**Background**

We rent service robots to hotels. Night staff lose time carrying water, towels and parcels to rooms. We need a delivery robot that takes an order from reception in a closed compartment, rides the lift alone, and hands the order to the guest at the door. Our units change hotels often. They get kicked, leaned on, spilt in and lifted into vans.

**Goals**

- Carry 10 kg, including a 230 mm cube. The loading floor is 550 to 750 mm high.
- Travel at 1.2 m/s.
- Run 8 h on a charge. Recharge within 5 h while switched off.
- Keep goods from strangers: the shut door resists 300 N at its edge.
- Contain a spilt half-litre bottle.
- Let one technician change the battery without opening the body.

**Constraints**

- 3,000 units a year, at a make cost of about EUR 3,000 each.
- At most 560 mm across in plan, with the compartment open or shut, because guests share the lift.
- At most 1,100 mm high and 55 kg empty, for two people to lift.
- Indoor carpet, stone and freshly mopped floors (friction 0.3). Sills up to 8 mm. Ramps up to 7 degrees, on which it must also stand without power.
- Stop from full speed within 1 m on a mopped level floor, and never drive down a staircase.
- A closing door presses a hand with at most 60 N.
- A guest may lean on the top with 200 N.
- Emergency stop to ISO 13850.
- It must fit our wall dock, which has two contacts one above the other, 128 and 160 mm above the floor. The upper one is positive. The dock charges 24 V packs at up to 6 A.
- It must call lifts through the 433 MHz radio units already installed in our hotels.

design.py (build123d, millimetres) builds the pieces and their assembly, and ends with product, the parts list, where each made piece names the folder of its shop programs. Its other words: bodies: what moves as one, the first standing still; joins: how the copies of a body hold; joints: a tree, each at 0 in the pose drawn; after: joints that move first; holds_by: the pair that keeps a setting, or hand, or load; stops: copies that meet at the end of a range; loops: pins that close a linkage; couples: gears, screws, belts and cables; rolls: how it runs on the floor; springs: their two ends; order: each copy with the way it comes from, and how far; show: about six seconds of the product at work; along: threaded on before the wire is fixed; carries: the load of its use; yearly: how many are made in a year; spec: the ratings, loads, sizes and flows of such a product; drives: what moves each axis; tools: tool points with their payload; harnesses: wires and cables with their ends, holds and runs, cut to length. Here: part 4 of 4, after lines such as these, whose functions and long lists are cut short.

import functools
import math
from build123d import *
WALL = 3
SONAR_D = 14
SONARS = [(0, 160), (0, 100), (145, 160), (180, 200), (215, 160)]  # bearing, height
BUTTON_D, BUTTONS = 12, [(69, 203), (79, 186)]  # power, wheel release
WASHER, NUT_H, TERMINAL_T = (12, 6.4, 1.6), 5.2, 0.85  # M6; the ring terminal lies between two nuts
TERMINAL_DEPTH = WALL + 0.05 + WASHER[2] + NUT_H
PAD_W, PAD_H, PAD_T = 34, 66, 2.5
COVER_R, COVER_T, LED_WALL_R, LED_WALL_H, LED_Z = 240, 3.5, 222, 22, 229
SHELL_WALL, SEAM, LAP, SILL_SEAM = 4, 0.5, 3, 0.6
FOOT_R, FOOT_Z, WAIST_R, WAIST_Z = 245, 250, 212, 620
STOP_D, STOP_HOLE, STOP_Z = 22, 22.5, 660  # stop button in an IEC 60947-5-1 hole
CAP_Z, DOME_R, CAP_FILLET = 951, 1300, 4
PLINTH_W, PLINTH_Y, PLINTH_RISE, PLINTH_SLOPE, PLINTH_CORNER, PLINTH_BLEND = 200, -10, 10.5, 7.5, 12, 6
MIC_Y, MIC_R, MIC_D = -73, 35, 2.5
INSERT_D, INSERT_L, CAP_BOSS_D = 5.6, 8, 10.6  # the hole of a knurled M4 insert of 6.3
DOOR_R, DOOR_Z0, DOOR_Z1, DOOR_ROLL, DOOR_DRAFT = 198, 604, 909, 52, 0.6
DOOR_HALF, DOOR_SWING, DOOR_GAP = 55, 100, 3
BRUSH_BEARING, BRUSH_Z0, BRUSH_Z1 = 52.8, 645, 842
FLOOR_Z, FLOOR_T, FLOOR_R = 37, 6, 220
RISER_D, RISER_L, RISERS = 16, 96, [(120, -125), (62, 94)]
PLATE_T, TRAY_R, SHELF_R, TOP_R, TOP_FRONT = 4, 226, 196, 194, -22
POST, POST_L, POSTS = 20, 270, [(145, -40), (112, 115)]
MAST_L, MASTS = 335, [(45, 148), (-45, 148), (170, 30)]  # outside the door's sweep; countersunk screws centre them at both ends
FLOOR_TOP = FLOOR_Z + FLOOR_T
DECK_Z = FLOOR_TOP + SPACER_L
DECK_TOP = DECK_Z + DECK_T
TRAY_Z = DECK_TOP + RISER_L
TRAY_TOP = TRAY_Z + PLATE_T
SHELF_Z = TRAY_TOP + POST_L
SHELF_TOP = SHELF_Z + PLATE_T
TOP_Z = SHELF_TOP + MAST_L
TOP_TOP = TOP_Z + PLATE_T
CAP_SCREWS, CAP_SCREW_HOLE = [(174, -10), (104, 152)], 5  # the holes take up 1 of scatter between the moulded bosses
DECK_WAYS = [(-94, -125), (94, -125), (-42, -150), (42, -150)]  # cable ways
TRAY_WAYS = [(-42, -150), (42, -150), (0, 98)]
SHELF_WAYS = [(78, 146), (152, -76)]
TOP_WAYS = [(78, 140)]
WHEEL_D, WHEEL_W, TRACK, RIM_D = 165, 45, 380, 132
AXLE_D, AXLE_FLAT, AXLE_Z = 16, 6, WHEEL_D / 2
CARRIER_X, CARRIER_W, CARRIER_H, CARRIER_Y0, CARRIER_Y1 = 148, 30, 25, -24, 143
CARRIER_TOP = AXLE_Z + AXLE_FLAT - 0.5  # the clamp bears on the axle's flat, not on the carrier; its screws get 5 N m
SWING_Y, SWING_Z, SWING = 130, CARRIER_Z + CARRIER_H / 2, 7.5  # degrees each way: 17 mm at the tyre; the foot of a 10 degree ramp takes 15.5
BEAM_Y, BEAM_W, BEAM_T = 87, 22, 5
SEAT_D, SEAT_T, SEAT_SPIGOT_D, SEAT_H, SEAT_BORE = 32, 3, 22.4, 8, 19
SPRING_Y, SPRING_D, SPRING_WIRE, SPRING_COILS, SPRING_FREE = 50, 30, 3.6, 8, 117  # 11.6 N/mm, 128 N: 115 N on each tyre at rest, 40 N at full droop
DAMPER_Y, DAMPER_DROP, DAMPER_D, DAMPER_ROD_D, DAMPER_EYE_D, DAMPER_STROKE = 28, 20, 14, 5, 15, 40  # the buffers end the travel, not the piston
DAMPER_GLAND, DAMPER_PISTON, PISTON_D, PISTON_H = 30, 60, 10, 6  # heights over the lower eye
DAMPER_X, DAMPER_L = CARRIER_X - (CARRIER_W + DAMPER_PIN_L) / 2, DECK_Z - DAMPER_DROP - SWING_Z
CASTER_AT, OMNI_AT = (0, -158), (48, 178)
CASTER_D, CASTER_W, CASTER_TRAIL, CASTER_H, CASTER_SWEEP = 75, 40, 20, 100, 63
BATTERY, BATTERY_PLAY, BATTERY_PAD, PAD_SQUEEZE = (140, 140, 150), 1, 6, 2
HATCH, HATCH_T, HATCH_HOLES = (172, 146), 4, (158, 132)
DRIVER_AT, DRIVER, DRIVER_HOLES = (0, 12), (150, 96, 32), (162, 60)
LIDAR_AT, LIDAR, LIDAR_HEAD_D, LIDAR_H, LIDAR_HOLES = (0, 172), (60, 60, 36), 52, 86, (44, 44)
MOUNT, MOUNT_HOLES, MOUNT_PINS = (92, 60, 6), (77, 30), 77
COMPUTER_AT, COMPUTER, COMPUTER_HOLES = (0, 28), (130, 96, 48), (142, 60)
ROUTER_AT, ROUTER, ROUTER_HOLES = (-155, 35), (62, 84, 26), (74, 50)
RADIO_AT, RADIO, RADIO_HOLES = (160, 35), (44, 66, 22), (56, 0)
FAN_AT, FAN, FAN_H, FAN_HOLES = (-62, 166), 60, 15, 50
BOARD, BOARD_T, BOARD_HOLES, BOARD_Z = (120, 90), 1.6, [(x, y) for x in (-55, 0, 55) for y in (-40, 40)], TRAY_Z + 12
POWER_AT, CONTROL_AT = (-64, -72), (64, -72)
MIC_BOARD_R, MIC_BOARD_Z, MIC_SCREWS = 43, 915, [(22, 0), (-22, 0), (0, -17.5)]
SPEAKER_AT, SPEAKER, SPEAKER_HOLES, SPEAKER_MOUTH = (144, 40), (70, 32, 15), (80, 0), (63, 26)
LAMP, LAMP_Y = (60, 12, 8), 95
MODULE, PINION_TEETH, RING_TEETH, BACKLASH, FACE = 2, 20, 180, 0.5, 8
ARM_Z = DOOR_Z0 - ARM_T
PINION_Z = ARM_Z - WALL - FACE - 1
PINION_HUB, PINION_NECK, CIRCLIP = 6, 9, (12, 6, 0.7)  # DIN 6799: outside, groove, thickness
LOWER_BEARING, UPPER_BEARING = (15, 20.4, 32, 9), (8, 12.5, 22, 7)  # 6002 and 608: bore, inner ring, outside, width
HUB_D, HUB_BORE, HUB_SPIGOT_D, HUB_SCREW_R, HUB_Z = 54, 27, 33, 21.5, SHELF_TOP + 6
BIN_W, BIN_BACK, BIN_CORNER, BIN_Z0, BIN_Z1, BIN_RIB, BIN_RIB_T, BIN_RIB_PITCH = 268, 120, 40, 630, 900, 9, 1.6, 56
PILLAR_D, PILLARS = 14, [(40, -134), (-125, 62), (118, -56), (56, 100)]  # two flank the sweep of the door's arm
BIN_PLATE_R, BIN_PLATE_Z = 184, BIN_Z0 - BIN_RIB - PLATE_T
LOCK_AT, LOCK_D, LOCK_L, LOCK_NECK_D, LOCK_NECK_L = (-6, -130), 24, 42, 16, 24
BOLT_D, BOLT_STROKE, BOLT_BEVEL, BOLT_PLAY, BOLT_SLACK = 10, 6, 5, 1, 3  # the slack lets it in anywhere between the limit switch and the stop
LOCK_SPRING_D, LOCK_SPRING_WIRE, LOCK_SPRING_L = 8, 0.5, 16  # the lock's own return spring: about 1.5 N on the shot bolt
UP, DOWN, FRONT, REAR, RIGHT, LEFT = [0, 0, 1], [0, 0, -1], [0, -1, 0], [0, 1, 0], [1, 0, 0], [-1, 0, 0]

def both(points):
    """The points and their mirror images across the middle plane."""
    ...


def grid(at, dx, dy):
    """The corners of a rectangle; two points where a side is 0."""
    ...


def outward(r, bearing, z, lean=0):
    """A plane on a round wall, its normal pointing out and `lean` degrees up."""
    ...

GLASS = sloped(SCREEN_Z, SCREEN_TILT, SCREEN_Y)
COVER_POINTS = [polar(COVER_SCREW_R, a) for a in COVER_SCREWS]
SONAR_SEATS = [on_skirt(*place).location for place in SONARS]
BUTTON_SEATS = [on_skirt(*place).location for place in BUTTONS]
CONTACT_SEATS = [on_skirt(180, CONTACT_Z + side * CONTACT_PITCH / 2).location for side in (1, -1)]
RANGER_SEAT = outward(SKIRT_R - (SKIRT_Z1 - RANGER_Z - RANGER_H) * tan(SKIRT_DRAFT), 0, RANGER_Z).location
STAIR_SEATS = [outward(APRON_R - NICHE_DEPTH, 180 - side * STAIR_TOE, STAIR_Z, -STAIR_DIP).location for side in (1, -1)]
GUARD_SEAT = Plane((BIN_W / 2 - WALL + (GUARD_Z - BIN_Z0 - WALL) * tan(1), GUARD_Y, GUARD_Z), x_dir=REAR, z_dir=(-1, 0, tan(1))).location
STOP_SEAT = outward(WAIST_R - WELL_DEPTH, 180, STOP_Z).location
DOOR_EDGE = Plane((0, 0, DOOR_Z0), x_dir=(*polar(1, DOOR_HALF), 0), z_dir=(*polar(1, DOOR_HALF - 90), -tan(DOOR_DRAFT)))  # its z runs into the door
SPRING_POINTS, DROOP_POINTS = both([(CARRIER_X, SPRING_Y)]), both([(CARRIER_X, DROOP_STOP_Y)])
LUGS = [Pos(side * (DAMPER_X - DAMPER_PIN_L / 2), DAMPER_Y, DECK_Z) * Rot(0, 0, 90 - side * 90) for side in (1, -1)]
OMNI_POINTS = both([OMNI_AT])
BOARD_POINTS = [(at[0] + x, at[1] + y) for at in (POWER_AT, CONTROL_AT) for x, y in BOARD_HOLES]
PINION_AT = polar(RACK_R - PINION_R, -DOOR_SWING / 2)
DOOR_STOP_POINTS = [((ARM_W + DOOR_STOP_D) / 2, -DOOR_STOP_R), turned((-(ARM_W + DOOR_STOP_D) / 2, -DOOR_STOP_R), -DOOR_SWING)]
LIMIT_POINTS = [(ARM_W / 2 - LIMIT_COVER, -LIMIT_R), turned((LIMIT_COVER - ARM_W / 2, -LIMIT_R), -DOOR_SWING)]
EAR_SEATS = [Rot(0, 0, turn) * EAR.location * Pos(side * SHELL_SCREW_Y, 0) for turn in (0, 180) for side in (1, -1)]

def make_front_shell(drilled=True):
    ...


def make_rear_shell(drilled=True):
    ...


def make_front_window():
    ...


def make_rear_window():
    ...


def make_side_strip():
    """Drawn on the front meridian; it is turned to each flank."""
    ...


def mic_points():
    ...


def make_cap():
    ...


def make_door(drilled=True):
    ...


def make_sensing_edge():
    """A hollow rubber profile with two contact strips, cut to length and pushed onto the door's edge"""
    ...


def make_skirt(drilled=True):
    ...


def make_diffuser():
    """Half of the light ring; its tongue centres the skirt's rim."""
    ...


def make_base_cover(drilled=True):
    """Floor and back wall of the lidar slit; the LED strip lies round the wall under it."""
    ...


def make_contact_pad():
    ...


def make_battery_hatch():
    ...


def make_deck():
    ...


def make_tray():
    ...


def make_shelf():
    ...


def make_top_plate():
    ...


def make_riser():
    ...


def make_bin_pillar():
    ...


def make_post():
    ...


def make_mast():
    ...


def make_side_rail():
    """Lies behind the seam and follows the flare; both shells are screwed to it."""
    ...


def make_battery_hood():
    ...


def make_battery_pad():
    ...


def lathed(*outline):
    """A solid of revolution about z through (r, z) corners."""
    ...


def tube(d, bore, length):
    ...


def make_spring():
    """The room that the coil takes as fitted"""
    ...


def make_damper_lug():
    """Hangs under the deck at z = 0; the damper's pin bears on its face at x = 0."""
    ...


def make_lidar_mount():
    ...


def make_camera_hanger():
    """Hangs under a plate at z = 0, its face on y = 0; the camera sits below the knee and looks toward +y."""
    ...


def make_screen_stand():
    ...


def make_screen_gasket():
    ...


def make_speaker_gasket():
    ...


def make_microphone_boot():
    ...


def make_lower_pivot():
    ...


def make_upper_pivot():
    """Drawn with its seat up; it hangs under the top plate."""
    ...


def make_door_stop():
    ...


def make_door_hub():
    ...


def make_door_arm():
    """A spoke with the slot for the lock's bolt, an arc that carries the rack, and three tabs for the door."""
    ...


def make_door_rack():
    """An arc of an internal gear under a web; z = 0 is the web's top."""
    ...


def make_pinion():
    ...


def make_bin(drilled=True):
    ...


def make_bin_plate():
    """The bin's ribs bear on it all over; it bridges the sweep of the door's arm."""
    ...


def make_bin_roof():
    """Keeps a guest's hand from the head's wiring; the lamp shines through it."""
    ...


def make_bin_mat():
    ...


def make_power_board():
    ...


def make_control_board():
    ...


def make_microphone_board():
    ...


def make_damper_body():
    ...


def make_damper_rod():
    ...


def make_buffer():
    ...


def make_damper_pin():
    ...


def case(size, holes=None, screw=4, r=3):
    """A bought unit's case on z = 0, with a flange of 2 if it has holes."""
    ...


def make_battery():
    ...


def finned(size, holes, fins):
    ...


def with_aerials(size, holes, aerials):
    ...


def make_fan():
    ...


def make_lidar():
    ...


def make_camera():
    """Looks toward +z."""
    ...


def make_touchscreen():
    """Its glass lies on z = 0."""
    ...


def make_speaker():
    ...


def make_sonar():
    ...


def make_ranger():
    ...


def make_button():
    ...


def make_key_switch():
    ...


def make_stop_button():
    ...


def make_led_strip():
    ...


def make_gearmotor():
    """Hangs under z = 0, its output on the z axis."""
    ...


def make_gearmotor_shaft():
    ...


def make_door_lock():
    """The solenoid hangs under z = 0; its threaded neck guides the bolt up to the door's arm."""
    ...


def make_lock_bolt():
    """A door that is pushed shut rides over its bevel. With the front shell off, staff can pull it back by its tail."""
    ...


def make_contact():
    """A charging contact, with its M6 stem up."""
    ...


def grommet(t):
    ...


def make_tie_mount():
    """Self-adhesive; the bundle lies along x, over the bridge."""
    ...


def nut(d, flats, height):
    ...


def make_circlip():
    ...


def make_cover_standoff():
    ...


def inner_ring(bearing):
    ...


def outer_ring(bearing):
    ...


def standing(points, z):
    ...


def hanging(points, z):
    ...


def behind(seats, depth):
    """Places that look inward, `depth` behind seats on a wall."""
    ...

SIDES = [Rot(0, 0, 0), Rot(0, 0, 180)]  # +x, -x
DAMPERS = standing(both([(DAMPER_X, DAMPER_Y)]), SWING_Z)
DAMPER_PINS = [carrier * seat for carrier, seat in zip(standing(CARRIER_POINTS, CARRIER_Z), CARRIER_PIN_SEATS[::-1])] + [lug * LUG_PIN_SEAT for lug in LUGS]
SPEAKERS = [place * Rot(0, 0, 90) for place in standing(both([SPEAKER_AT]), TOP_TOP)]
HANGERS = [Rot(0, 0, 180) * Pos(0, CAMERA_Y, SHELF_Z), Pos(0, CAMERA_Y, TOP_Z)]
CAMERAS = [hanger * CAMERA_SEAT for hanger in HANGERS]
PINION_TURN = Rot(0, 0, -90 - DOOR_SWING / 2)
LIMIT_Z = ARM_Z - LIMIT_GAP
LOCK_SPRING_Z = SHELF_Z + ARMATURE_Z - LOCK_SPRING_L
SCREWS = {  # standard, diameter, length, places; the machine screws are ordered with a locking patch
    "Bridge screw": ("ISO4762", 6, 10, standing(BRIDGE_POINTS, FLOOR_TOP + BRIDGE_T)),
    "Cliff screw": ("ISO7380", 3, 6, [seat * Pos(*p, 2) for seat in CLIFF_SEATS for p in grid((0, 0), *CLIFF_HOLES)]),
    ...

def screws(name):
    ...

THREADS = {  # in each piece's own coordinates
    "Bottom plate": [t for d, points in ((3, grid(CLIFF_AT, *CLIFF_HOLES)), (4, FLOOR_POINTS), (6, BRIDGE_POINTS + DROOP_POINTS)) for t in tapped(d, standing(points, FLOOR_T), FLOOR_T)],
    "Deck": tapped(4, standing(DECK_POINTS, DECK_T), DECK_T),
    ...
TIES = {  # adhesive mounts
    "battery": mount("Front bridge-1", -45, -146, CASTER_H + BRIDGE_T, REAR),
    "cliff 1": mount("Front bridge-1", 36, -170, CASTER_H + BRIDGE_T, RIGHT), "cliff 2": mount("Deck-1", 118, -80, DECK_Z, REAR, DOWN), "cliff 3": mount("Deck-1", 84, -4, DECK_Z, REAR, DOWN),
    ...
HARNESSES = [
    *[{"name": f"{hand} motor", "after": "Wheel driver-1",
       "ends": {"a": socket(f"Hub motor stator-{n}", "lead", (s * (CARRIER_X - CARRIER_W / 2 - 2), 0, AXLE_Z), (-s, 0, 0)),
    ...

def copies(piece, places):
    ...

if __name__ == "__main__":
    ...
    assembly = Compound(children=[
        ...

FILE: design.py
        *copies(make_buffer(), standing(SPRING_POINTS, CARRIER_TOP + SEAT_T)),  # Bump stop
        *copies(make_spring(), standing(SPRING_POINTS, CARRIER_TOP + SEAT_T)),  # Spring
        *copies(make_damper_lug(), LUGS),  # Damper lug
        *copies(make_damper_body(), DAMPERS),  # Damper body
        *copies(make_damper_rod(), DAMPERS),  # Damper rod
        *copies(make_damper_pin(), DAMPER_PINS),  # Damper pin
        Pos(0, 0, FLOOR_Z) * make_battery(),  # Battery-1
        Pos(0, 0, FLOOR_Z - HATCH_T) * make_battery_hatch(),  # Battery hatch-1
        Pos(0, 0, FLOOR_Z + BATTERY[2] - PAD_SQUEEZE) * make_battery_pad(),  # Battery pad-1
        Pos(0, 0, FLOOR_TOP) * make_battery_hood(),  # Battery hood-1
        Pos(0, 0, DECK_Z) * make_deck(),  # Deck-1
        *copies(make_riser(), standing(both(RISERS), DECK_TOP)),  # Riser
        Pos(*DRIVER_AT, DECK_TOP) * finned(DRIVER, DRIVER_HOLES, 16),  # Wheel driver-1
        *copies(lathed((0, 0), (1.2, 0), (1.5, 0.3), (1.5, 7.7), (1.2, 8), (0, 8)), standing(grid(LIDAR_AT, MOUNT_PINS, 0), DECK_TOP - 8)),  # Dowel
        Pos(*LIDAR_AT, DECK_Z - MOUNT[2]) * make_lidar_mount(),  # Lidar mount-1
        Pos(*LIDAR_AT, DECK_Z) * make_lidar(),  # Lidar-1
        *copies(make_cover_standoff(), standing(COVER_POINTS, DECK_TOP)),  # Cover standoff
        Location() * make_base_cover(),  # Base cover-1
        Pos(0, 0, LED_Z) * make_led_strip(),  # LED strip-1
        *copies(make_diffuser(), SIDES),  # Diffuser
        Pos(0, 0, TRAY_Z) * make_tray(),  # Tray-1
        *copies(grommet(PLATE_T), standing(TRAY_WAYS, TRAY_Z) + standing(SHELF_WAYS, SHELF_Z) + standing(TOP_WAYS, TOP_Z) + standing(DECK_WAYS, DECK_Z)),  # Grommet
        *copies(tube(4.2, 3, BOARD_Z - TRAY_Z), standing(BOARD_POINTS, TRAY_Z)),  # Board standoff
        Pos(*POWER_AT, BOARD_Z) * make_power_board(),  # Power board-1
        Pos(*CONTROL_AT, BOARD_Z) * make_control_board(),  # Control board-1
        Pos(*COMPUTER_AT, TRAY_TOP) * finned(COMPUTER, COMPUTER_HOLES, 7),  # Computer-1
        Pos(*ROUTER_AT, TRAY_TOP) * with_aerials(ROUTER, ROUTER_HOLES, 2),  # Router-1
        Pos(*RADIO_AT, TRAY_TOP) * with_aerials(RADIO, RADIO_HOLES, 1),  # Lift radio-1
        Pos(*FAN_AT, TRAY_TOP) * make_fan(),  # Fan-1
        *copies(make_post(), standing(both(POSTS), TRAY_TOP)),  # Post
        Location() * make_shelf(),  # Shelf-1
        *copies(lathed((2, -0.9), (2.7, -0.9), (2.7, 0), (3.95, 0), (3.95, 2), (2, 2)), behind(EAR_SEATS, PLATE_T)),  # Clinch nut
        *copies(make_side_rail(), SIDES),  # Side rail
        *copies(make_mast(), standing(MASTS, SHELF_TOP)),  # Mast
        *copies(make_bin_pillar(), standing(PILLARS, SHELF_TOP)),  # Bin pillar
        *copies(make_camera_hanger(), HANGERS),  # Camera hanger
        *copies(make_camera(), CAMERAS),  # Depth camera
        Pos(*PINION_AT, SHELF_Z) * make_gearmotor(),  # Door gearmotor-1
        Pos(*PINION_AT, SHELF_Z) * PINION_TURN * make_gearmotor_shaft(),  # Gearmotor shaft-1
        Pos(*PINION_AT, PINION_Z) * PINION_TURN * make_pinion(),  # Pinion-1
        Pos(*PINION_AT, PINION_Z + PINION_HUB) * make_circlip(),  # Circlip-1
        *copies(make_door_stop(), standing(DOOR_STOP_POINTS, SHELF_TOP)),  # Door stop
        *copies(lathed((0, -40), (4, -40), (4, 0), (0, 0)), standing(LIMIT_POINTS, LIMIT_Z)),  # Limit switch
        *copies(nut(8, 13, 4), standing(LIMIT_POINTS, SHELF_TOP)),  # Limit nut
        Pos(*LOCK_AT, SHELF_Z) * make_door_lock(),  # Door lock-1
        Pos(*LOCK_AT, SHELF_Z) * make_lock_bolt(),  # Lock bolt-1
        Pos(*LOCK_AT, LOCK_SPRING_Z) * tube(LOCK_SPRING_D, LOCK_SPRING_D - 2 * LOCK_SPRING_WIRE, LOCK_SPRING_L),  # Lock spring-1
        Pos(*LOCK_AT, SHELF_TOP) * nut(LOCK_NECK_D, 22, 6),  # Lock nut-1
        Pos(0, 0, SHELF_TOP) * make_lower_pivot(),  # Lower pivot-1
        Pos(0, 0, HUB_Z) * inner_ring(LOWER_BEARING),  # Lower inner ring-1
        Pos(0, 0, HUB_Z) * outer_ring(LOWER_BEARING),  # Lower outer ring-1
        Pos(0, 0, HUB_Z) * make_door_hub(),  # Door hub-1
        Pos(0, 0, ARM_Z) * make_door_arm(),  # Door arm-1
        Pos(0, 0, ARM_Z) * make_door_rack(),  # Door rack-1
        Pos(0, 0, BIN_PLATE_Z) * make_bin_plate(),  # Bin plate-1
        Location() * make_bin(),  # Bin-1
        GUARD_SEAT * make_sonar(),  # Doorway sensor-1
        Pos(0, 0, BIN_Z0 + WALL) * make_bin_mat(),  # Bin mat-1
        Pos(0, 0, BIN_Z1) * make_bin_roof(),  # Bin roof-1
        Location() * make_door(),  # Door-1
        DOOR_EDGE.location * make_sensing_edge(),  # Sensing edge-1
        Pos(0, 0, DOOR_Z1 - UPPER_BEARING[3]) * inner_ring(UPPER_BEARING),  # Upper inner ring-1
        Pos(0, 0, DOOR_Z1 - UPPER_BEARING[3]) * outer_ring(UPPER_BEARING),  # Upper outer ring-1
        Pos(0, 0, TOP_Z) * Rot(180, 0, 0) * make_upper_pivot(),  # Upper pivot-1
        Pos(0, 0, TOP_Z) * make_top_plate(),  # Top plate-1
        Pos(0, LAMP_Y, TOP_Z - LAMP[2]) * case(LAMP),  # Bin lamp-1
        *copies(make_speaker(), SPEAKERS),  # Speaker
        *copies(make_speaker_gasket(), [place * Pos(0, 0, SPEAKER[2]) for place in SPEAKERS]),  # Speaker gasket
        Location() * make_screen_stand(),  # Screen stand-1
        GLASS.location * make_touchscreen(),  # Touchscreen-1
        GLASS.location * make_screen_gasket(),  # Screen gasket-1
        Location() * make_cap(),  # Cap-1
        *copies(lathed((2, -INSERT_L), (INSERT_D / 2, -INSERT_L), (INSERT_D / 2, 0), (2, 0)), hanging(both(CAP_SCREWS), TOP_TOP)),  # Cap insert
        Pos(0, MIC_Y, MIC_BOARD_Z) * make_microphone_board(),  # Microphone board-1
        *copies(make_microphone_boot(), standing(mic_points(), MIC_BOARD_Z + BOARD_T)),  # Microphone boot
        Location() * make_skirt(),  # Skirt-1
        *copies(make_sonar(), SONAR_SEATS),  # Ultrasonic sensor
        *copies(nut(SONAR_D, 17, 3), behind(SONAR_SEATS, WALL + 0.25) + behind([GUARD_SEAT], WALL + 0.06) + behind(STAIR_SEATS, SHELL_WALL)),  # Sensor nut
        RANGER_SEAT * make_ranger(),  # Infrared sensor-1
        BUTTON_SEATS[0] * make_button(),  # Power button-1
        BUTTON_SEATS[1] * make_key_switch(),  # Release button-1
        *copies(nut(BUTTON_D, 14, 2.5), behind(BUTTON_SEATS, WALL + 0.1)),  # Button nut
        Location() * make_contact_pad(),  # Contact pad-1
        *copies(make_contact(), behind(CONTACT_SEATS, -PAD_T)),  # Contact
        *copies(tube(*WASHER), behind(CONTACT_SEATS, WALL + 0.05)),  # Contact washer
        *copies(nut(6, 10, NUT_H), behind(CONTACT_SEATS, TERMINAL_DEPTH - NUT_H) + behind(CONTACT_SEATS, TERMINAL_DEPTH + TERMINAL_T)),  # Contact nut
        Location() * make_front_shell(),  # Front shell-1
        Location() * make_front_window(),  # Front window-1
        *copies(case((4, BRUSH_Z1 - BRUSH_Z0, 9.5), r=1), behind([outward(WAIST_R, side * BRUSH_BEARING, (BRUSH_Z0 + BRUSH_Z1) / 2).location for side in (1, -1)], SHELL_WALL + 0.02)),  # Brush seal
        Location() * make_rear_shell(),  # Rear shell-1
        Location() * make_rear_window(),  # Rear window-1
        *copies(make_sonar(), STAIR_SEATS),  # Stair sensor
        STOP_SEAT * make_stop_button(),  # Stop button-1
        behind([STOP_SEAT], SHELL_WALL)[0] * nut(STOP_D, 27, 5),  # Stop nut-1
        *copies(make_side_strip(), [Rot(0, 0, 90), Rot(0, 0, -90)]),  # Side strip
        *copies(make_tie_mount(), [plane.location for _, plane in TIES.values()]),  # Tie mount
        *screws("Beam screw"),  # Beam screw
        *screws("Fork screw"),  # Fork screw
        *screws("Lug screw"),  # Lug screw
        *screws("Bridge screw"),  # Bridge screw
        *screws("Cliff screw"),  # Cliff screw
        *screws("Bottom screw"),  # Bottom screw
        *screws("Foot screw"),  # Foot screw
        *screws("Clamp screw"),  # Clamp screw
        *screws("Hatch screw"),  # Hatch screw
        *screws("Hood screw"),  # Hood screw
        *screws("Deck screw"),  # Deck screw
        *screws("Riser screw"),  # Riser screw
        *screws("Driver screw"),  # Driver screw
        *screws("Lidar screw"),  # Lidar screw
        *screws("Mount screw"),  # Mount screw
        *screws("Diffuser screw"),  # Diffuser screw
        *screws("Cover screw"),  # Cover screw
        *screws("Tray screw"),  # Tray screw
        *screws("Post screw"),  # Post screw
        *screws("Unit screw"),  # Unit screw
        *screws("Fan screw"),  # Fan screw
        *screws("Board screw"),  # Board screw
        *screws("Shelf screw"),  # Shelf screw
        *screws("Mast screw"),  # Mast screw
        *screws("Pillar screw"),  # Pillar screw
        *screws("Stop screw"),  # Stop screw
        *screws("Pivot screw"),  # Pivot screw
        *screws("Gearmotor screw"),  # Gearmotor screw
        *screws("Hanger screw"),  # Hanger screw
        *screws("Camera screw"),  # Camera screw
        *screws("Rail screw"),  # Rail screw
        *screws("Hub screw"),  # Hub screw
        *screws("Rack screw"),  # Rack screw
        *screws("Plate screw"),  # Plate screw
        *screws("Bin screw"),  # Bin screw
        *screws("Door screw"),  # Door screw
        *screws("Pin screw"),  # Pin screw
        *screws("Screen screw"),  # Screen screw
        *screws("Stand screw"),  # Stand screw
        *screws("Speaker screw"),  # Speaker screw
        *screws("Top screw"),  # Top screw
        *screws("Microphone screw"),  # Microphone screw
        *screws("Cap screw"),  # Cap screw
        *screws("Skirt screw"),  # Skirt screw
        *screws("Shell screw"),  # Shell screw
    ])


def named(name, *numbers):
    return [f"{name}-{n}" for n in numbers]


def every(name, count=None):
    return named(name, *range(1, (count or len(SCREWS[name][3])) + 1))


def put(what, way, travel=40):
    return {"put": [what] if isinstance(what, str) else what, "from": list(way), "travel": travel}


def normal(place):
    return list(Plane(place).z_dir)


def drive_in(name, *numbers):
    """Steps that put screws in along their own axes; those that share a direction go in together."""
    _, _, length, places = SCREWS[name]
    ways = {}
    for n in numbers or range(1, len(places) + 1):
        ways.setdefault(tuple(round(v, 5) for v in normal(places[n - 1])), []).append(f"{name}-{n}")
    return [put(group, way, length + 2) for way, group in ways.items()]


def stick_ties(copy):
    return [put(f"Tie mount-{n}", plane.z_dir, 8) for n, (on, plane) in enumerate(TIES.values(), 1) if on == copy]


WHITE, SILVER, BLACK_COAT = "#f3f1ee plastic", "#c6cad9 plastic", "black paint"
STEEL, STRONG_STEEL, TURNING_STEEL, SHEET_ALU = "mild steel S235", "structural steel S355", "free-cutting steel 11SMnPb30", "aluminium 5052-H32"
MADE = {  # material, finish
    "Skirt": ("PC-ABS", WHITE), "Diffuser": ("PC", "#6fd6ff plastic"), "Base cover": ("ABS", WHITE), "Front shell": ("ABS", SILVER), "Rear shell": ("ABS", SILVER),
    "Front window": ("PC", "#aeb3c0 plastic"), "Rear window": ("PC", "#15151a plastic"), "Side strip": ("ABS", "#2a2c33 plastic"), "Cap": ("ABS", WHITE),
    "Door": ("ABS", "#141313 plastic"), "Bin": ("ABS", WHITE), "Bin roof": ("PC", "white plastic"), "Bin mat": ("silicone", "grey rubber"), "Contact pad": ("PC-ABS V0", "black plastic"), "Contact": ("brass C360", "nickel"),
    "Bottom plate": (STEEL, BLACK_COAT), "Deck": (STEEL, BLACK_COAT), "Front bridge": (STRONG_STEEL, "zinc steel"), "Rear bridge": (STRONG_STEEL, "zinc steel"),
    "Battery hood": (STEEL, "zinc steel"), "Battery hatch": (STEEL, BLACK_COAT), "Battery pad": ("foam", "black foam"), "Spacer": (TURNING_STEEL, "zinc steel"), "Riser": (TURNING_STEEL, "zinc steel"),
    "Stop rod": (TURNING_STEEL, "zinc steel"), "Tip foot": ("acetal (POM)", "black plastic"), "Motor carrier": ("aluminium 6061-T6", "aluminium"), "Axle clamp": (STRONG_STEEL, "zinc steel"),
    "Spring seat": ("acetal (POM)", "white plastic"), "Spring": ("spring steel", "blackened steel"), "Twist beam": ("alloy steel 42CrMo4", "blackened steel"), "Damper lug": (STEEL, "zinc steel"),
    "Bin plate": (SHEET_ALU, "aluminium"), "Speaker gasket": ("foam", "black foam"), "Microphone boot": ("silicone", "black rubber"),
    "Lidar mount": (SHEET_ALU, "aluminium"), "Tray": (SHEET_ALU, "aluminium"), "Shelf": (SHEET_ALU, "aluminium"), "Top plate": (SHEET_ALU, "aluminium"),
    "Post": ("aluminium 6063-T6", "aluminium"), "Mast": ("aluminium 6063-T6", "aluminium"), "Side rail": ("aluminium 6063-T6", "aluminium"),
    "Camera hanger": (STEEL, "zinc steel"), "Screen stand": (STEEL, "zinc steel"), "Screen gasket": ("foam", "black foam"),
    "Lower pivot": (TURNING_STEEL, "zinc steel"), "Upper pivot": (TURNING_STEEL, "zinc steel"), "Door hub": ("aluminium 6061-T6", "aluminium"), "Door arm": (STEEL, "zinc steel"),
    "Door rack": ("PA6", "black plastic"), "Pinion": ("acetal (POM)", "white plastic"), "Bin pillar": (TURNING_STEEL, "zinc steel"), "Door stop": (TURNING_STEEL, "zinc steel"),
    "Power board": ("FR4", "green"), "Control board": ("FR4", "green"), "Microphone board": ("FR4", "green"),
}
HUB_MOTOR = "hub servo motor 6.5 inch 24 V 200 W, with two sealed ball bearings, 1024-line encoder, spring-applied brake of 4 N m and tyre"
CASTER = "twin-wheel swivel castor 75 mm, 60 kg, polyurethane treads, stem M12 x 20"
OMNI = "fixed castor with double-row omni wheel 75 mm, 40 kg, polyurethane rollers, four M5"
DAMPER = "hydraulic damper 14 x 40 stroke, 1.5 N s/mm both ways, eyes of 8 with plain bushes"
GEARMOTOR = "worm gear motor 24 V 10 W 60:1 60 rpm with Hall encoder and slip clutch of 1 N m"  # until the bolt is in, 45 N at its edge push the door back
LOCK = "solenoid bolt lock 24 V 6 W, sprung out without power, keyed bolt 10 mm, stroke 6, 1000 N side load, neck M16x1"
BUFFER = "rubber buffer 18 x 10 with stud M6 x 10"
BOUGHT = {  # what is ordered, material, finish, grams
    "Hub motor stator": (HUB_MOTOR, "steel", "steel", 1850), "Hub motor rotor": (HUB_MOTOR, "aluminium", "black paint", 1150), "Tyre": (HUB_MOTOR, "rubber", "black rubber", 400),
    "Caster plate": (CASTER, "steel", "zinc steel", 105), "Caster fork": (CASTER, "steel", "zinc steel", 215), "Caster wheel": (CASTER, "PA6", "grey plastic", 140),
    "Omni fork": (OMNI, "steel", "zinc steel", 190), "Omni wheel": (OMNI, "PA6", "grey plastic", 170),
    "Damper body": (DAMPER, "steel", "black paint", 60), "Damper rod": (DAMPER, "steel", "steel", 25),
    "Door lock": (LOCK, "steel", "zinc steel", 125), "Lock bolt": (LOCK, "steel", "steel", 45), "Lock spring": (LOCK, "spring steel", "steel", 0.4),
    "Door gearmotor": (GEARMOTOR, "steel", "steel", 340), "Gearmotor shaft": (GEARMOTOR, "steel", "steel", 40),
    "Battery": ("lithium-ion battery pack 24 V 25 Ah with protection board (BMS) and thermistor", "ABS", "#27477d plastic", 4600),
    "Wheel driver": ("dual hub servo driver 24 V 2 x 15 A, CAN, with enable input and brake supply input", "aluminium", "black paint", 480),
    "Computer": ("fanless navigation computer 12 V 18 W", "aluminium", "dark grey paint", 850),
    "Router": ("4G and Wi-Fi router 12 V 3 W with two aerials", "aluminium", "black paint", 210),
    "Lift radio": ("lift radio modem 433 MHz 5 V 0.5 W with aerial", "aluminium", "black paint", 95),
    "Fan": ("fan 60 x 15, 12 V 1.2 W", "PBT-GF30", "black plastic", 40),
    "Lidar": ("lidar 25 m, class 1, USB 5 V 2.5 W", "aluminium", "black paint", 220),
    "Depth camera": ("depth camera USB 5 V 2 W", "aluminium", "aluminium", 75),
    "Touchscreen": ("8 inch touchscreen with RK3568 Android board, four-line PDM microphone input and amplifier, 12 V 7 W", "glass", "#5aa9e6 plastic", 480),
    "Speaker": ("box speaker 4 ohm 3 W", "ABS", "black plastic", 35),
    "Bin lamp": ("self-adhesive LED lamp 12 V 1 W", "PC", "white plastic", 8),
    "LED strip": ("self-adhesive addressable RGB LED strip 12 V 6 W", "silicone", "white plastic", 35),
    "Ultrasonic sensor": ("ultrasonic sensor M14x1, RS485 5 V 0.1 W", "ABS", "#dedbd6 plastic", 6),
    "Sensor nut": ("panel nut M14x1", "PA6", "black plastic", 0.4),
    "Infrared sensor": ("push-in infrared range sensor RS485 5 V 0.1 W", "PC", "#8c8a8c plastic", 6),
    "Cliff sensor": ("time-of-flight range sensor 2 m, RS485 5 V 0.1 W", "ABS", "black plastic", 8),
    "Stair sensor": ("laser time-of-flight sensor M14x1, 8 m, 2 degree beam, 250 Hz, class 1, RS485 5 V 0.35 W", "ABS", "black plastic", 8),
    "Sensing edge": ("self-adhesive miniature safety edge switch 4.6 x 12 for a 3 mm panel, trips at 5 N, 5 mm overtravel, 8k2 end resistor", "rubber EPDM", "black rubber", 14),
    "Doorway sensor": ("multi-zone time-of-flight sensor M14x1, 90 degree field, RS485 5 V 0.2 W", "ABS", "black plastic", 6),
    "Power button": ("latching push button switch 12 mm, 36 V 2 A", "steel", "dark grey paint", 10),
    "Release button": ("key switch 12 mm, 36 V 1 A, the key comes out only when off", "steel", "steel", 14),
    "Button nut": ("panel nut M12x0.75", "brass", "nickel", 1.2),
    "Stop button": ("short-body emergency stop switch 22 mm with 30 mm head, latching, two break contacts", "PA6", "red plastic", 40),
    "Stop nut": ("panel nut M22x1", "PA6", "black plastic", 1.5),
    "Limit switch": ("inductive proximity sensor M8x1, 2 mm, NPN, 12 V 0.1 W", "brass", "nickel", 14),
    "Limit nut": ("lock nut M8x1", "brass", "nickel", 3),
    "Sleeve": ("flanged sintered bronze bush 12 x 16 x 12, flange 20 x 2", "sintered bronze", "bronze", 9),
    "Shoulder screw": ("shoulder screw ISO 7379, 12 x 40, M10", "steel", "blackened steel", 62),
    "Damper pin": ("shoulder screw ISO 7379, 8 x 16, M6", "steel", "blackened steel", 14),
    "Lock nut": ("lock nut M16x1", "steel", "zinc steel", 10),
    "Bump stop": (BUFFER, "rubber", "black rubber", 10), "Droop stop": (BUFFER, "rubber", "black rubber", 10),
    "Cap insert": ("knurled heat-set insert M4 x 8, for a hole of 5.6", "brass", "brass", 1),
    "Cover standoff": ("hexagon standoff M4 x 45, male and female", "brass", "brass", 20),
    "Grommet": ("rubber grommet for a hole of 32 in 4 mm", "rubber", "black rubber", 3),
    "Brush seal": ("self-adhesive brush seal strip", "felt", "black felt", 3),
    "Tie mount": ("self-adhesive cable tie mount 19 x 19", "PA6", "white plastic", 0.8),
}
STANDARD = {
    "Dowel": "ISO2338 3x8", "Board standoff": "STANDOFF M3x12", "Clinch nut": "CLINCH M4", "Caster nut": "ISO4032 M12", "Shoulder nut": "ISO4032 M10", "Contact nut": "ISO4032 M6",
    "Contact washer": "ISO7089 M6", "Circlip": "DIN6799 6",
    "Lower inner ring": "BEARING 6002", "Lower outer ring": "BEARING 6002", "Upper inner ring": "BEARING 608", "Upper outer ring": "BEARING 608",
    **{name: f"{kind} {'' if kind == 'TAPPING' else 'M'}{d}x{length}" for name, (kind, d, length, _) in SCREWS.items()},
}
PIECES = {
    **{name: {"folder": name.lower().replace(" ", "_"), "material": material, "finish": finish} for name, (material, finish) in MADE.items()},
    **{name: dict(zip(("bought", "material", "finish", "grams"), entry)) for name, entry in BOUGHT.items()},
    **{name: {"bought": standard} for name, standard in STANDARD.items()},
}
DRIVES = [(1, "left", 1), (2, "right", -1)]  # copy, hand as the door faces, side
GROMMETS = every("Grommet", len(TRAY_WAYS + SHELF_WAYS + TOP_WAYS + DECK_WAYS))
WHEEL_SPEED = round(math.degrees(1200 / AXLE_Z))  # 1.2 m/s

product = {
    "name": "Hotel delivery robot",
    "yearly": 3000,
    "pieces": {name: {**entry, **({"threads": THREADS[name]} if name in THREADS else {})} for name, entry in PIECES.items()},
    "bodies": {
        "frame": ["Bottom plate-1"],
        **{f"{hand} carrier": [f"Motor carrier-{n}", f"Hub motor stator-{n}", f"Axle clamp-{n}", *named("Clamp screw", *range(4 * n - 3, 4 * n + 1)),
                               *named("Sleeve", n, n + 2), *named("Beam screw", n, n + 2), f"Spring seat-{n}", f"Bump stop-{n}", f"Damper pin-{n}"] for n, hand, _ in DRIVES},
        **{f"{hand} wheel": [f"Hub motor rotor-{n}", f"Tyre-{n}"] for n, hand, _ in DRIVES},
        **{f"{hand} damper": [f"Damper body-{n}"] for n, hand, _ in DRIVES},
        **{f"{hand} damper rod": [f"Damper rod-{n}"] for n, hand, _ in DRIVES},
        **{f"{hand} omni wheel": [f"Omni wheel-{n}"] for n, hand, _ in DRIVES},
        "front caster fork": ["Caster fork-1"],
        "front caster wheel": ["Caster wheel-1"],
        "bolt": ["Lock bolt-1"],
        "door": ["Door-1", "Door arm-1", "Door rack-1", "Door hub-1", "Lower outer ring-1", "Upper outer ring-1", *every("Door screw"), *every("Rack screw"), *every("Hub screw"),
                 "Sensing edge-1", *[f"Tie mount-{n}" for n, (on, _) in enumerate(TIES.values(), 1) if on == "Door arm-1"]],
        "pinion": ["Pinion-1", "Gearmotor shaft-1", "Circlip-1"],
    },
    "joins": [
        # bushes, dowels and bearings are drawn at their nominal size; their own tolerance gives the interference
        *[[f"Sleeve-{k}", f"Motor carrier-{n}", "press"] for n in (1, 2) for k in (n, n + 2)],
        *[[copy, "Deck-1", "press"] for copy in every("Dowel", 2)],
        *[[copy, "Tray-1", "press"] for copy in every("Board standoff", len(BOARD_POINTS))],  # self-clinching
        *[[copy, "Shelf-1", "press"] for copy in every("Clinch nut", 4)],  # self-clinching
        *[[copy, "Cap-1", "press"] for copy in every("Cap insert", 4)],  # knurled and set in hot
        ["Infrared sensor-1", "Skirt-1", "snap"], ["Circlip-1", "Gearmotor shaft-1", "snap"],
        ["Lower inner ring-1", "Lower pivot-1", "press"], ["Lower outer ring-1", "Door hub-1", "press"],
        ["Upper inner ring-1", "Upper pivot-1", "glue"], ["Sensing edge-1", "Door-1", "glue"],
        ["Front window-1", "Front shell-1", "glue"], ["Rear window-1", "Rear shell-1", "glue"], ["Bin roof-1", "Bin-1", "glue"], ["Bin mat-1", "Bin-1", "rests"],
        # by adhesive tape; the side strips peel off to open the shells
        ["LED strip-1", "Base cover-1", "glue"], ["Bin lamp-1", "Top plate-1", "glue"], ["Battery pad-1", "Battery hood-1", "glue"], ["Screen gasket-1", "Touchscreen-1", "glue"],
        *[[copy, "Front shell-1", "glue"] for copy in every("Brush seal", 2) + every("Side strip", 2)], *[[copy, "Rear shell-1", "glue"] for copy in every("Side strip", 2)],
        *[[f"Speaker gasket-{n}", f"Speaker-{n}", "glue"] for n in (1, 2)],
        *[[f"Tie mount-{n}", on, "glue"] for n, (on, _) in enumerate(TIES.values(), 1)],
    ],

    "joints": [
        *[{"name": f"{hand} suspension", "type": "hinge", "on": "frame", "moves": f"{hand} carrier", "at": [side * CARRIER_X, SWING_Y, SWING_Z], "axis": LEFT,
           "range": [-SWING, SWING], "holds_by": "load"} for _, hand, side in DRIVES],  # a level floor holds it at 0; it droops into dips only
        *[{"name": f"{hand} wheel", "type": "hinge", "on": f"{hand} carrier", "moves": f"{hand} wheel", "at": [side * TRACK / 2, 0, AXLE_Z], "axis": RIGHT} for _, hand, side in DRIVES],
        *[{"name": f"{hand} damper eye", "type": "hinge", "on": "frame", "moves": f"{hand} damper", "at": [side * DAMPER_X, DAMPER_Y, DECK_Z - DAMPER_DROP], "axis": RIGHT} for _, hand, side in DRIVES],
        *[{"name": f"{hand} damper", "type": "slide", "on": f"{hand} damper", "moves": f"{hand} damper rod", "at": [side * DAMPER_X, DAMPER_Y, SWING_Z + DAMPER_PISTON], "axis": UP}
          for _, hand, side in DRIVES],
        *[{"name": f"{hand} omni wheel", "type": "hinge", "on": "frame", "moves": f"{hand} omni wheel", "at": [*OMNI_POINTS[n - 1], CASTER_D / 2], "axis": RIGHT} for n, hand, _ in DRIVES],
        {"name": "front caster swivel", "type": "hinge", "on": "frame", "moves": "front caster fork", "at": [*CASTER_AT, CASTER_H - 12], "axis": UP},
        {"name": "front caster wheel", "type": "hinge", "on": "front caster fork", "moves": "front caster wheel", "at": [0, CASTER_AT[1] - CASTER_TRAIL, CASTER_D / 2], "axis": RIGHT},
        {"name": "lock", "type": "slide", "on": "frame", "moves": "bolt", "at": [*LOCK_AT, SHELF_Z], "axis": DOWN, "range": [0, BOLT_STROKE]},
        {"name": "door", "type": "hinge", "on": "frame", "moves": "door", "at": [0, 0, HUB_Z + 4], "axis": DOWN, "range": [0, DOOR_SWING], "after": {"lock": BOLT_STROKE}},
        {"name": "pinion", "type": "hinge", "on": "frame", "moves": "pinion", "at": [*PINION_AT, SHELF_Z], "axis": DOWN},
    ],
    "loops": [{"between": [f"{hand} damper rod", f"{hand} carrier"], "at": [side * DAMPER_X, DAMPER_Y, SWING_Z], "axis": RIGHT} for _, hand, side in DRIVES],
    "couples": [{"follows": "pinion", "drive": "door", "ratio": RING_TEETH / PINION_TEETH, "between": ["Pinion-1", "Door rack-1"]}],
    "stops": [
        {"joint": "door", "at": 0, "between": ["Door arm-1", "Door stop-1"]},
        {"joint": "door", "at": DOOR_SWING, "between": ["Door arm-1", "Door stop-2"]},
        *[{"joint": f"{hand} suspension", "at": SWING, "between": [f"Bump stop-{n}", f"Stop rod-{n}"]} for n, hand, _ in DRIVES],
        *[{"joint": f"{hand} suspension", "at": -SWING, "between": [f"Motor carrier-{n}", f"Droop stop-{n}"]} for n, hand, _ in DRIVES],
    ],
    "springs": [
        *[{"copy": f"Spring-{n}", "from": [f"{hand} carrier", [side * CARRIER_X, SPRING_Y, CARRIER_TOP + SEAT_T]], "to": ["frame", [side * CARRIER_X, SPRING_Y, DECK_Z - SEAT_T]]}
          for n, hand, side in DRIVES],
        {"copy": "Lock spring-1", "from": ["frame", [*LOCK_AT, LOCK_SPRING_Z]], "to": ["bolt", [*LOCK_AT, LOCK_SPRING_Z + LOCK_SPRING_L]]},
        {"copy": "Twist beam-1", **{end: [f"{hand} carrier", [side * CARRIER_X, BEAM_Y, CARRIER_TOP]] for end, (_, hand, side) in zip(("from", "to"), DRIVES)}},
    ],
    "drives": [
        *[{"joint": f"{hand} wheel", "by": [f"Hub motor stator-{n}", f"Hub motor rotor-{n}"], "rated": 5, "peak": 15, "speed": WHEEL_SPEED, "brake": True} for n, hand, _ in DRIVES],
        {"joint": "door", "by": ["Door gearmotor-1", "Gearmotor shaft-1"], "rated": 3, "peak": 5, "speed": 40, "brake": True},  # no brake of its own: the worm locks itself up to the clutch's torque
        {"joint": "lock", "by": ["Door lock-1", "Lock bolt-1"], "rated": 4, "peak": 4, "speed": 100},  # the door first runs against its stop, which unloads the bolt
    ],
    "rolls": {"along": REAR, "wheels": [[f"{hand} wheel", f"Tyre-{n}"] for n, hand, _ in DRIVES] + [[f"{hand} omni wheel", f"Omni wheel-{n}"] for n, hand, _ in DRIVES]
              + [["front caster wheel", "Caster wheel-1"]]},
    "tools": [{"on": "Bin-1", "at": [0, -30, BIN_Z0 + WALL], "payload_kg": 10}],
    "carries": [{"on": ["Bin-1"], "newtons": 100}],
    "spec": {"size": [500, 500, 980], "grams": 46000, "volts": 24, "run_hours": 8,
             "loads": [{"on": "Cap-1", "newtons": 200, "way": DOWN, "at": [0, PLINTH_Y, CAP_Z]}]},  # a guest leans on it
    "harnesses": HARNESSES,
    "order": [
        {"put": ["Bottom plate-1"]},
        put("Battery hatch-1", DOWN), *drive_in("Hatch screw"), put(every("Spacer", 6) + every("Droop stop", 2), UP), *drive_in("Bottom screw"),
        put(every("Tip foot", 2), DOWN), *drive_in("Foot screw"),
        put(["Front bridge-1", "Rear bridge-1"], UP, 170), *drive_in("Bridge screw"), *stick_ties("Front bridge-1"), *stick_ties("Rear bridge-1"),
        put(every("Cliff sensor", 2), UP, 70), *drive_in("Cliff screw"),
        *[step for n, hand, side in DRIVES for step in (
            {"group": f"{hand} drive", "steps": [{"put": [f"Motor carrier-{n}"]}, put(f"Sleeve-{n}", RIGHT), put(f"Sleeve-{n + 2}", LEFT),
                                                 put([f"Hub motor stator-{n}", f"Hub motor rotor-{n}", f"Tyre-{n}"], UP, 100), put(f"Axle clamp-{n}", UP, 100),
                                                 *drive_in("Clamp screw", *range(4 * n - 3, 4 * n + 1)), put(f"Spring seat-{n}", UP, 100), put(f"Bump stop-{n}", UP, 100)]},
            put(f"@{hand} drive", UP, 210), put(f"Shoulder screw-{n}", (side, 0, 0), 70), {"put": [f"Shoulder nut-{n}"], "path": [[-side * 20, 0, 0], [0, 100, 0]]})],
        put("Twist beam-1", UP, 120), *drive_in("Beam screw"),
        put(["Caster plate-1", "Caster fork-1", "Caster wheel-1"], DOWN, 90), put("Caster nut-1", UP, 100),
        *[put([f"Omni fork-{n}", f"Omni wheel-{n}"], DOWN, 90) for n, _, _ in DRIVES], *drive_in("Fork screw"),
        *[put(what, (-side, 0, 0)) for n, _, side in DRIVES for what in ([f"Damper body-{n}", f"Damper rod-{n}"], f"Damper pin-{n}")],
        put("Battery-1", UP, 170),  # the main fuse stays out until the shells go on
        {"group": "hood", "steps": [{"put": ["Battery hood-1"]}, put("Battery pad-1", DOWN, 160)]}, put("@hood", UP, 170), *drive_in("Hood screw"), put(every("Spring", 2), UP, 120),
        {"group": "lidar", "steps": [{"put": ["Lidar mount-1"]}, put("Lidar-1", UP), *drive_in("Lidar screw")]},
        {"group": "deck", "steps": [{"put": ["Deck-1"]}, put(every("Dowel", 2) + named("Spring seat", 3, 4), DOWN), put(every("Stop rod", 2), DOWN), *drive_in("Deck screw", 1, 2),
                                    put(GROMMETS[-len(DECK_WAYS):] + every("Riser", 4), UP), *drive_in("Riser screw"), put("@lidar", DOWN, 95), *drive_in("Mount screw"),
                                    put(every("Damper lug", 2), DOWN), *drive_in("Lug screw"), *stick_ties("Deck-1")]},
        put("@deck", UP, 100), *drive_in("Deck screw", *range(3, 9)), put("Damper pin-3", RIGHT), put("Damper pin-4", LEFT), put("Wheel driver-1", UP, 110), *drive_in("Driver screw"),
        {"group": "skirt", "steps": [
            {"put": ["Skirt-1"]}, *[put(f"Ultrasonic sensor-{n}", normal(seat)) for n, seat in enumerate(SONAR_SEATS, 1)], put("Infrared sensor-1", FRONT),
            *[put(copy, normal(seat)) for copy, seat in zip(("Power button-1", "Release button-1"), BUTTON_SEATS)],
            *[put(f"Button nut-{n}", normal(place)) for n, place in enumerate(behind(BUTTON_SEATS, 0), 1)],
            *[put(f"Sensor nut-{n}", normal(place)) for n, place in enumerate(behind(SONAR_SEATS, 0), 1)],
            put("Contact pad-1", REAR), put(every("Contact", 2), normal(CONTACT_SEATS[0])), put(every("Contact washer", 2), normal(behind(CONTACT_SEATS, 0)[0])),
            *[put(named("Contact nut", n, n + 1), normal(behind(CONTACT_SEATS, 0)[0])) for n in (1, 3)]]},
        put("@skirt", DOWN, 230), *drive_in("Skirt screw"),
        put(every("Cover standoff", 4), UP),
        {"group": "light ring", "steps": [{"put": ["Base cover-1"]}, put("LED strip-1", DOWN), put("Diffuser-1", DOWN), put("Diffuser-2", DOWN), *drive_in("Diffuser screw")]},
        put("@light ring", UP, 100), *drive_in("Cover screw"),
        {"group": "tray", "steps": [{"put": ["Tray-1"]}, put(every("Board standoff", len(BOARD_POINTS)), DOWN), put(every("Grommet", len(TRAY_WAYS)) + every("Post", 4), UP), *drive_in("Post screw"), *stick_ties("Tray-1")]},
        put("@tray", UP), *drive_in("Tray screw"),
        put(["Power board-1", "Control board-1", "Computer-1", "Router-1", "Lift radio-1", "Fan-1"], UP, 280), *drive_in("Board screw"), *drive_in("Unit screw"), *stick_ties("Computer-1"), *drive_in("Fan screw"),
        *[{"group": f"camera {n}", "steps": [{"put": [f"Camera hanger-{n}"]}, put(f"Depth camera-{n}", normal(place)), *drive_in("Camera screw", 2 * n - 1, 2 * n)]}
          for n, place in enumerate(CAMERAS, 1)],
        {"group": "shelf", "steps": [
            {"put": ["Shelf-1"]}, *[put(f"Clinch nut-{n}", normal(place), 6) for n, place in enumerate(behind(EAR_SEATS, 0), 1)],
            put([*GROMMETS[len(TRAY_WAYS):len(TRAY_WAYS + SHELF_WAYS)], "Lower pivot-1", *every("Mast", len(MASTS)), *every("Bin pillar", len(PILLARS)), *every("Door stop", 2)], UP),
            put(["Door lock-1", "Lock bolt-1", "Lock spring-1"], DOWN), put("Lock nut-1", UP),
            *drive_in("Pivot screw"), *drive_in("Stop screw"), *drive_in("Mast screw"), *drive_in("Pillar screw"), put(every("Limit switch", 2), DOWN), put(every("Limit nut", 2), UP),
            put(["Door gearmotor-1", "Gearmotor shaft-1"], DOWN), *drive_in("Gearmotor screw"), put("Pinion-1", UP), {"put": ["Circlip-1"], "path": [[-9, 0, 0], [0, 0, 20]]},
            put("@camera 1", DOWN), *drive_in("Hanger screw", 1, 2), *stick_ties("Shelf-1")]},
        put("@shelf", UP, 150), *drive_in("Shelf screw"), put("Side rail-1", RIGHT), put("Side rail-2", LEFT), *drive_in("Rail screw"),
        {"group": "door arm", "steps": [{"put": ["Door hub-1"]}, put(["Lower outer ring-1", "Lower inner ring-1"], DOWN), put("Door arm-1", UP), *drive_in("Hub screw"),
                                        put("Door rack-1", DOWN), *drive_in("Rack screw"), *stick_ties("Door arm-1")]},
        put("@door arm", UP, 340), {"group": "bin plate", "steps": [{"put": ["Bin plate-1"]}, *stick_ties("Bin plate-1")]}, put("@bin plate", UP, 300), *drive_in("Plate screw"),
        {"group": "bin", "steps": [{"put": ["Bin-1"]}, put("Doorway sensor-1", normal(GUARD_SEAT)), put(f"Sensor nut-{len(SONARS) + 1}", normal(behind([GUARD_SEAT], 0)[0]))]},
        put("@bin", UP, 300), *drive_in("Bin screw"), put("Bin mat-1", UP, 290), put("Bin roof-1", UP),
        {"group": "door", "steps": [{"put": ["Door-1"]}, put("Sensing edge-1", -DOOR_EDGE.z_dir, 10)]}, put("@door", UP, 320), *drive_in("Door screw"),
        {"group": "top plate", "steps": [{"put": ["Top plate-1"]}, put(GROMMETS[len(TRAY_WAYS + SHELF_WAYS)], UP), put(["Upper pivot-1", "Bin lamp-1"], DOWN), *drive_in("Pin screw"),
                                         put(["Upper outer ring-1", "Upper inner ring-1"], DOWN),
                                         put(every("Speaker", 2), UP), *drive_in("Speaker screw"), put(every("Speaker gasket", 2), UP), put("@camera 2", DOWN), *drive_in("Hanger screw", 3, 4)]},
        {"group": "screen", "steps": [{"put": ["Touchscreen-1"]}, put("Screen gasket-1", UP), put("Screen stand-1", DOWN), *drive_in("Screen screw")]},
        {"group": "head", "steps": [{"put": ["@top plate"]}, put("@screen", UP), *drive_in("Stand screw")]},
        put("@head", UP, 150), *drive_in("Top screw"),
        {"group": "microphones", "steps": [{"put": ["Microphone board-1"]}, put(every("Microphone boot", len(mic_points())), UP, 10)]},
        {"group": "cap", "steps": [{"put": ["Cap-1"]}, put(every("Cap insert", 4), DOWN, 80), put("@microphones", DOWN, 80), *drive_in("Microphone screw")]},
        put("@cap", UP, 130), put(every("Cap screw"), DOWN, TOP_Z - SHELF_Z + 20),  # on a long driver, through the shelf
        {"group": "front shell", "steps": [{"put": ["Front shell-1"]}, put("Front window-1", FRONT), put(every("Brush seal", 2), REAR, 140)]},
        put("@front shell", FRONT, 260), *drive_in("Shell screw", *range(1, 7)),
        {"group": "rear shell", "steps": [{"put": ["Rear shell-1"]}, put(["Rear window-1", "Stop button-1"], REAR, 60), put("Stop nut-1", FRONT),
                                          *[put(f"Stair sensor-{n}", normal(seat)) for n, seat in enumerate(STAIR_SEATS, 1)],
                                          *[put(f"Sensor nut-{n}", normal(place)) for n, place in enumerate(behind(STAIR_SEATS, 0), len(SONARS) + 2)]]},
        put("@rear shell", REAR, 260), *drive_in("Shell screw", *range(7, 13)), put("Side strip-1", RIGHT), put("Side strip-2", LEFT),
    ],
    "show": [
        {"move": {"roll": 300, "left suspension": 0, "right suspension": 0}, "light": True, "seconds": 1.4},
        {"move": {"lock": BOLT_STROKE}, "seconds": 0.2},
        {"move": {"door": DOOR_SWING}, "seconds": 2.5},
        {"move": {"door": 0}, "seconds": 2.5},
        {"move": {"lock": 0}, "seconds": 0.2},
        {"move": {"roll": 550}, "seconds": 1.2},
    ],
}
